**Background**

Plants that run belt and chain drives keep pulleys and sprockets whose hubs all have the same tapered seat. They need a taper lock bushing that fixes such a hub to a keyed 2 in shaft, so that one hub can serve many shafts. Fitters install and remove it on the machine. The maker is a foundry with its own machine shop.

**Goals**

- Carry 8,730 N m in steady running with the key fitted. The user proves the shaft and key.
- Grip any shaft from 50.67 to 50.85 mm, and slide onto it by hand.
- Come out again with hand tools and no puller.
- Hold the shaft and the hub's seat true to each other within 0.05 mm.
- Weigh no more than 12 kg, for one fitter to place.

**Constraints**

- Hub seat: size 4040, 146.05 mm at the large end, 101.6 mm long, 8° included.
- Hub half holes: parallel to the axis on a 140.9 mm circle. Counterclockwise at the large end, halves threaded 5/8-11 UNC lie at 0°, 120° and 232°, and plain blind halves at 80° and 272°.
- Screws: the hub is made for 5/8-11 × 1 3/4 in socket head cap screws, heads 23.8 mm across and 15.9 mm high, tightened to 192 N m.
- Key: 1/2 in square, to ANSI B17.1.
- Nothing may stand more than 5 mm beyond either end of the hub.
- Dry, dusty indoor drives. No rust after a year in a dry store.
- 2,000 a year.
- The shop's drills and taps wander unless there is metal all round them. Its largest disc cutter reaches 45 mm deep.

# The design

**What the screws can give**

The hub fixes the outside of this piece and the shaft fixes the inside. What I can choose is how the ring between them closes, how it is pushed in and how it comes out.

I start with the force. A 5/8 in screw at 192 N m gives 192,000 / (0.2 × 15.875) = 60 kN, so three give 181 kN. On a 4° half angle with dry iron at a friction of 0.15, the normal force on the cone is 181 / (sin 4° + 0.15 cos 4°) = 827 kN. At the cone's mean radius of 69.5 mm, friction carries 0.15 × 827 × 69.5 = 8,600 N m. That is just short of the 8,730 N m asked for; the screws, lying half in the hub and half in the bushing, act as keys for the rest. It also assumes that the bushing is not held back by friction on the shaft. The fitter will therefore have to tap it home and tighten again.

**Closing onto a small shaft**

The smallest shaft is 0.13 mm under the nominal 50.80 mm. Could a closed ring shrink that far? The cone pressure is 827 kN over about 44,300 mm², or 19 MPa. In a ring this thick it raises about 43 MPa of hoop stress at the bore. With iron at about 100 GPa, the bore closes 0.02 mm. A closed ring cannot grip, so I slit it from rim to bore over the whole length.

The slit is 1.6 mm wide, a stock blade. I estimate that it closes 0.9 mm at the rim and 0.3 mm at the bore on the smallest shaft, so it never shuts.

One tempting place for the slit is the keyway, where there is less wall to saw. But the keyway would then lose that 0.3 mm of width and pinch the key. I put the slit opposite the hub's threaded hole at 0° instead. From here on I count angles counterclockwise from the slit, which puts the locking holes at 52°, 180° and 300° and the removal holes at 92° and 260°. The two screws nearest the slit are then 52° and 60° away and push both free ends in nearly evenly. A slit at 150° would keep the holes away from the bending section, but its nearest screws would be 30° and 98° away.

The price is that the ring bends about the section at 180°, where a locking groove notches the side in tension. I keep the keyway out of that section, at 125°.

**Heads below the face, and a way out**

A flange with screws through it would be easy to drill, but a screw head alone is 15.9 mm high and only 5 mm is allowed. So there is no flange, and the screws lie in half holes shared with the hub.

Each locking half hole has a 26 mm seat, 17.5 mm deep, which puts the head 1.6 mm below the face. Behind it a plain groove 16.7 mm across backs the screw, which runs in the hub's thread. The tip reaches 17.5 + 44.5 = 62 mm and the groove runs to 64 mm at full diameter, so the tip never bottoms. The groove's mouth opens to 17.5 mm to clear the fillet under the head. The seat's own corner fillet is 0.5 mm. With the screw lying against its groove, about 0.7 mm remains beside the head, so the fillet stays clear of it.

The cone will not let go by itself, since tan 4° is 0.07 and the friction is about 0.15. Two half holes are therefore tapped 5/8-11 in the bushing, facing the hub's plain blind halves. Two of the same screws push on the hub's floors. Freeing the cone takes 827 × (0.15 cos 4° − sin 4°) = 66 kN, or 33 kN a screw, about half of what each gives in tightening. This assumes that the hub is free to slide off the cone.

These seats are only 8 mm deep, because no head has to hide there in service. The thread runs to 68 mm, past the 52 mm that a tip can reach, and the tap drill goes to 79 mm to leave room for the tap's lead.

**Bore and key**

The bore is 50.8 mm H7. A bore 0.06 mm larger would slide onto every shaft in the range, but on the smallest it would have to close 0.19 mm instead of 0.13. The groove at 180° has no strength to spare for that.

The keyway is 12.74 mm wide, because it narrows by about 0.04 mm on the smallest shaft. Its floor lies 31.24 mm from the axis, 0.3 mm above the key. A key that touched the floor would wedge the ring open.

**Iron, and holes with half their wall missing**

I choose Class 30 grey cast iron, 207 MPa in tension in a test bar. Steel is about twice as stiff, so the same closing would stress it about twice as much, and mild steel could take a set instead of springing open. Steel bar would also start at nearly 15 kg for a 9 kg piece. At 2,000 a year a pattern and core box are worth having, so the blank is sand cast with a cored bore.

The half holes are the awkward part, because a drill needs metal all round it. The casting carries pads outside the cone, the holes are drilled and tapped whole in them, and turning the cone removes the pads. The order is:

1. Face the small end, rough the bore and turn a true band there for the mill's jaws. The deepest hole ends 18 mm short of the small end, so the band is unbroken.
2. Drill, tap and mill the seats in one set-up, and cut a spigot in the stock on the large face.
3. Turn the cone between the spigot and a centre in the bore.
4. Hold the piece by its cone, face off the spigot and finish the bore. This is what keeps bore and cone true.
5. Broach the keyway.
6. Saw the slit as the last cut, so that the ring is stiff for every cut before it. The wall is up to 47.6 mm thick and the cutter reaches 45 mm, so the saw follows the cone in several passes, then cuts in from the large face to free the corner at the bore.
7. Black oxide and oil. The film is too thin to change a fit.

The three hardened alloy steel cap screws are bought and boxed loose.

**Fitting it**

The fitter wipes shaft, bore and both cones dry, sets the bushing in the hub and starts the three screws. The key goes in the shaft, then hub and bushing slide on together. The screws are tightened in turn, the large face is tapped through a drift, and they are tightened again. Grease then fills the two empty holes to keep dust out of the threads. Oil on the cone is dangerous: at a friction of 0.05 the normal force rises from 827 to about 1,500 kN, which could burst the hub. So the storage oil must come off first, and a printed card in the box with the screws warns the fitter to wipe both cones dry, and why.

**Check against the brief**

Release waits for the buyer's answer about the wedge and for the changes, sums and tests below.

- **8,730 N m:** to be tested. Cone friction gives 8,600 N m by calculation, and the screws must key the hub for the rest. With no help from the bore's grip, the key presses on the keyway at 8,730,000 / 27.8 = 314 kN over 645 mm², or 487 MPa. The iron crushes at 620 MPa or more. The sharp keyway corners are not worked out, and must be before release. The shaft sees 339 MPa in shear before its keyseat is counted, too much for plain carbon steel, so shaft and key will usually set the limit.
- **Grip from 50.67 to 50.85 mm:** not shown on the smallest shafts, and to be tested. With the bore at 50.80 mm, I estimate for the smallest 165 to 195 MPa at the groove opposite the slit, against 207 MPa in a test bar and perhaps less in a wall this thick. But H7 lets the bore reach 50.83 mm, which must close 0.16 mm and gives up to 195 × 0.16 / 0.13 = 240 MPa. The ring's section at that groove, or its iron, has to change first; the model has no such change yet.
- **Slides on by hand:** missed above 50.80 mm. Those shafts need a thin wedge tapped into the slit, taken out before tightening. A bore 0.06 mm larger would raise the stress at the groove to at least 165 × 0.19 / 0.13 = 241 MPa, above the iron's 207, so the buyer must be asked whether the wedge will do for these shafts. If it won't, a ring that can close 0.22 mm, bore tolerance included, without overloading that groove has to be worked out. The model has neither the wedge nor such a ring.
- **Out without a puller:** to be tested. The calculation asks 33 kN a screw, but a rusted joint will ask more, and the hub's floors, whose depth I am not given, must lie well within the 52 mm that a tip can reach.
- **True within 0.05 mm:** to be tested after slitting. I expect about 0.02 mm from the lathe.
- **12 kg:** met, at 9.15 kg, so the wall stays solid.
- **5 mm beyond the hub:** to be tested. I estimate 2 to 3 mm of travel on the smallest shaft, which shows at the small end. On the largest shaft the bushing stands out a little at the large end instead.
- **Hub, screws and key:** met for fit, by the sizes above. Whether the head seats bear 192 N m is to be tested.
- **Dusty drives, and no rust in a year's storage:** to be tested.
- **2,000 a year in this shop:** to be tested for output. The pads and the saw's passes keep within the limits of its drills and cutter.

One more weak spot is the head seat. Each head bears on only about 110 mm² of iron, so 60 kN gives about 550 MPa, not far below crushing. The tightening test must look for sunken shoulders.

design.py (build123d, millimetres) builds the pieces and their assembly, and ends with product, the parts list, where each made piece names the folder of its shop programs. Its other words: bodies: what moves as one, the first standing still; order: each copy with the way it comes from, and how far; stands: false if it is held, hung or bolted down; mounted: what a wall, door or bench holds; part_of: the larger machine; yearly: how many are made in a year; spec: the ratings, loads, sizes and flows of such a product.

FILE: design.py
"""Split taper bushing, size 4040, for a keyed 2 in shaft.

The piece's axis is z, its large face lies on z = 0, and its slit points along +x.
Hub, shaft and key are the user's. The three cap screws, boxed loose with it, run in the hub's threads and are not drawn.
"""
import math

from build123d import *

INCH = 25.4

# Cone for a size 4040 hub, 8 degrees included
LARGE_D = 5.75 * INCH
LENGTH = 4 * INCH
TAPER = 4
SMALL_D = LARGE_D - 2 * LENGTH * math.tan(math.radians(TAPER))
RIM_CHAMFER = 0.5
NOSE_CHAMFER = 1

# Bore H7 for a 2 in shaft; keyway to ANSI B17.1 for a 1/2 in square key
# It slides by hand onto a shaft of 50.80 at most; one up to 0.002 in over size goes in with a wedge in the slit.
BORE_D = 2 * INCH
BORE_CHAMFER = 1.5  # at both ends
KEY = INCH / 2
KEYWAY_WIDTH = KEY + 0.04  # it narrows by that much as the ring closes on the smallest shaft
KEY_GAP = 0.3  # over the key, which must not wedge the bushing open
KEYWAY_FLOOR = math.sqrt(BORE_D**2 - KEY**2) / 2 + KEY / 2 + KEY_GAP
SLIT_WIDTH = 1.6  # it closes by 0.9 at the rim on a shaft 0.005 in under size

# Size 4040 hole pattern, counterclockwise from the slit on the large face
SCREW_CIRCLE = 140.9
LOCK_ANGLES = (52, 180, 300)
JACK_ANGLES = (92, 260)
KEYWAY_ANGLE = 125

# Seats for the heads of 5/8 in socket head cap screws (ASME B18.3), flared toward the rim
SEAT_D = 26
SEAT_FLARE = 20
SEAT_FILLET = 0.5  # stays clear of the head when the screw lies against its groove
SEAT_CHAMFER = 0.5
LOCK_SEAT_DEPTH = 17.5
JACK_SEAT_DEPTH = 8

# Plain half holes: they back the three 5/8 x 1 3/4 in screws that run in the hub's threads
GROOVE_D = 21 / 32 * INCH
GROOVE_DEPTH = 64  # alike in all three
GROOVE_MOUTH_D = 17.5  # clears the fillet under the screw's head
DRILL_POINT = 118

# Half holes tapped 5/8-11 UNC (ASME B1.1): two of the screws jack the bushing out by them
THREAD_D = 5 / 8 * INCH  # tapped, but drawn plain at its major diameter
THREAD_PITCH = INCH / 11
THREAD_DEPTH = 68
TAP_DRILL_D = 13.5
TAP_DRILL_DEPTH = 79  # alike in both
THREAD_MOUTH_D = 18

# Ratings of the size, in N mm, and the forces that they give, in N
RATED_TORQUE = 8730e3
SCREW_TORQUE = 192e3
SCREW_THRUST = SCREW_TORQUE / (0.2 * THREAD_D)
KEY_RADIUS = KEYWAY_FLOOR - KEY_GAP - KEY / 4
KEY_FORCE = RATED_TORQUE / KEY_RADIUS  # with no help from the grip on the shaft

POSE = Location((0, 0, LARGE_D / 2), (0, 90, 90 - KEYWAY_ANGLE))


def on_screw_circle(angles, depth=0):
    """Places of half holes, each with its x pointing outward."""
    return [Rot(0, 0, angle) * Pos(SCREW_CIRCLE / 2, 0, -depth) for angle in angles]


def point_length(diameter):
    return diameter / 2 / math.tan(math.radians(DRILL_POINT / 2))


def drilled_hole(diameter, depth):
    with BuildPart(mode=Mode.PRIVATE) as hole:
        with BuildSketch(Plane.XZ):
            Polygon((0, 0), (0, -depth - point_length(diameter)), (diameter / 2, -depth), (diameter / 2, 0), align=None)
        revolve(axis=Axis.Z)
    return hole.part


def seat_outline(radius):
    """The corners of a head seat: in along a flank, round the screw, out along the other flank."""
    tangent = Vector(0, radius).rotate(Axis.Z, SEAT_FLARE)
    mouth = tangent + Vector(SEAT_D, 0).rotate(Axis.Z, SEAT_FLARE)
    return [mouth, tangent, Vector(tangent.X, -tangent.Y), Vector(mouth.X, -mouth.Y)]


def seat_section(radius):
    with BuildSketch(mode=Mode.PRIVATE) as section:
        Circle(radius)
        Polygon(*seat_outline(radius), align=None)
    return section.sketch


def head_seat(depth):
    with BuildPart(mode=Mode.PRIVATE) as seat:
        extrude(seat_section(SEAT_D / 2 + SEAT_CHAMFER), amount=SEAT_CHAMFER, both=True)
        chamfer(seat.edges().group_by(Axis.Z)[0], SEAT_CHAMFER)
        extrude(seat_section(SEAT_D / 2), amount=-depth)
        fillet(seat.edges().group_by(Axis.Z)[0], SEAT_FILLET)
    return seat.part


def make_bushing():
    with BuildPart() as bushing:
        # Cone and bore
        with BuildSketch(Plane.XZ) as wall:
            Polygon((BORE_D / 2, 0), (BORE_D / 2, -LENGTH), (SMALL_D / 2, -LENGTH), (LARGE_D / 2, 0), align=None)
            chamfer(wall.vertices().sort_by(Axis.X)[-1], RIM_CHAMFER)
            chamfer(wall.vertices().group_by(Axis.Y)[0].sort_by(Axis.X)[-1], NOSE_CHAMFER)
            chamfer(wall.vertices().group_by(Axis.X)[0], BORE_CHAMFER)
        revolve(axis=Axis.Z)

        # Three locking half holes
        with Locations(*on_screw_circle(LOCK_ANGLES)):
            add(head_seat(LOCK_SEAT_DEPTH), mode=Mode.SUBTRACT)
            add(drilled_hole(GROOVE_D, GROOVE_DEPTH), mode=Mode.SUBTRACT)
        with Locations(*on_screw_circle(LOCK_ANGLES, LOCK_SEAT_DEPTH)):
            CounterSinkHole(GROOVE_D / 2, GROOVE_MOUTH_D / 2, GROOVE_DEPTH - LOCK_SEAT_DEPTH, counter_sink_angle=90)

        # Two jacking half holes
        with Locations(*on_screw_circle(JACK_ANGLES)):
            add(head_seat(JACK_SEAT_DEPTH), mode=Mode.SUBTRACT)
            add(drilled_hole(TAP_DRILL_D, TAP_DRILL_DEPTH), mode=Mode.SUBTRACT)
        with Locations(*on_screw_circle(JACK_ANGLES, JACK_SEAT_DEPTH)):
            CounterSinkHole(THREAD_D / 2, THREAD_MOUTH_D / 2, THREAD_DEPTH - JACK_SEAT_DEPTH, counter_sink_angle=90)

        # Keyway and slit
        with BuildSketch():
            Rectangle(KEYWAY_FLOOR, KEYWAY_WIDTH, rotation=KEYWAY_ANGLE, align=(Align.MIN, Align.CENTER))
            Rectangle(LARGE_D, SLIT_WIDTH, align=(Align.MIN, Align.CENTER))
        extrude(amount=-LENGTH, mode=Mode.SUBTRACT)
    return bushing.part


if __name__ == "__main__":
    bushing = make_bushing()
    assembly = Compound(children=[
        POSE * bushing,  # Bushing-1
    ])

product = {
    "name": "Taper bushing 4040, 2 in bore",
    "yearly": 2000,
    "pieces": {"Bushing": {
        "folder": "bushing", "material": "cast iron", "finish": "blackened steel",  # black oxide on Class 30 grey iron
        # Each goes only about half way round, and faces a plain half hole of the hub
        "threads": [{"male": False, "d": THREAD_D, "pitch": THREAD_PITCH,
                     "from": list((hole * Pos(Z=-JACK_SEAT_DEPTH)).position), "to": list((hole * Pos(Z=-THREAD_DEPTH)).position)}
                    for hole in on_screw_circle(JACK_ANGLES)],
    }},
    "bodies": {"bushing": ["Bushing-1"]},
    "order": [{"put": ["Bushing-1"]}],
    "stands": False,
    "mounted": ["Bushing-1"],
    "part_of": "pulley drive",
    "spec": {
        "size": [LENGTH, LARGE_D, LARGE_D],
        "grams": 9150,
        "mates": [["Bushing-1", "taper bush 4040"], ["Bushing-1", "keyed hub 2 in"], ["Bushing-1", "5/8-11"]],
        # The three screw heads on their shoulders, and the rated torque as one force on the keyway's flank
        "loads": [{"on": "Bushing-1", "newtons": SCREW_THRUST, "way": [-1, 0, 0],
                   "at": list((POSE * seat * Pos(X=-(GROOVE_D + SEAT_D) / 4)).position)}
                  for seat in on_screw_circle(LOCK_ANGLES, LOCK_SEAT_DEPTH)]
        + [{"on": "Bushing-1", "newtons": KEY_FORCE, "way": [0, 0, 1],
            "at": [-LENGTH / 2, KEY_RADIUS, (LARGE_D + KEYWAY_WIDTH) / 2]}],
    },
}
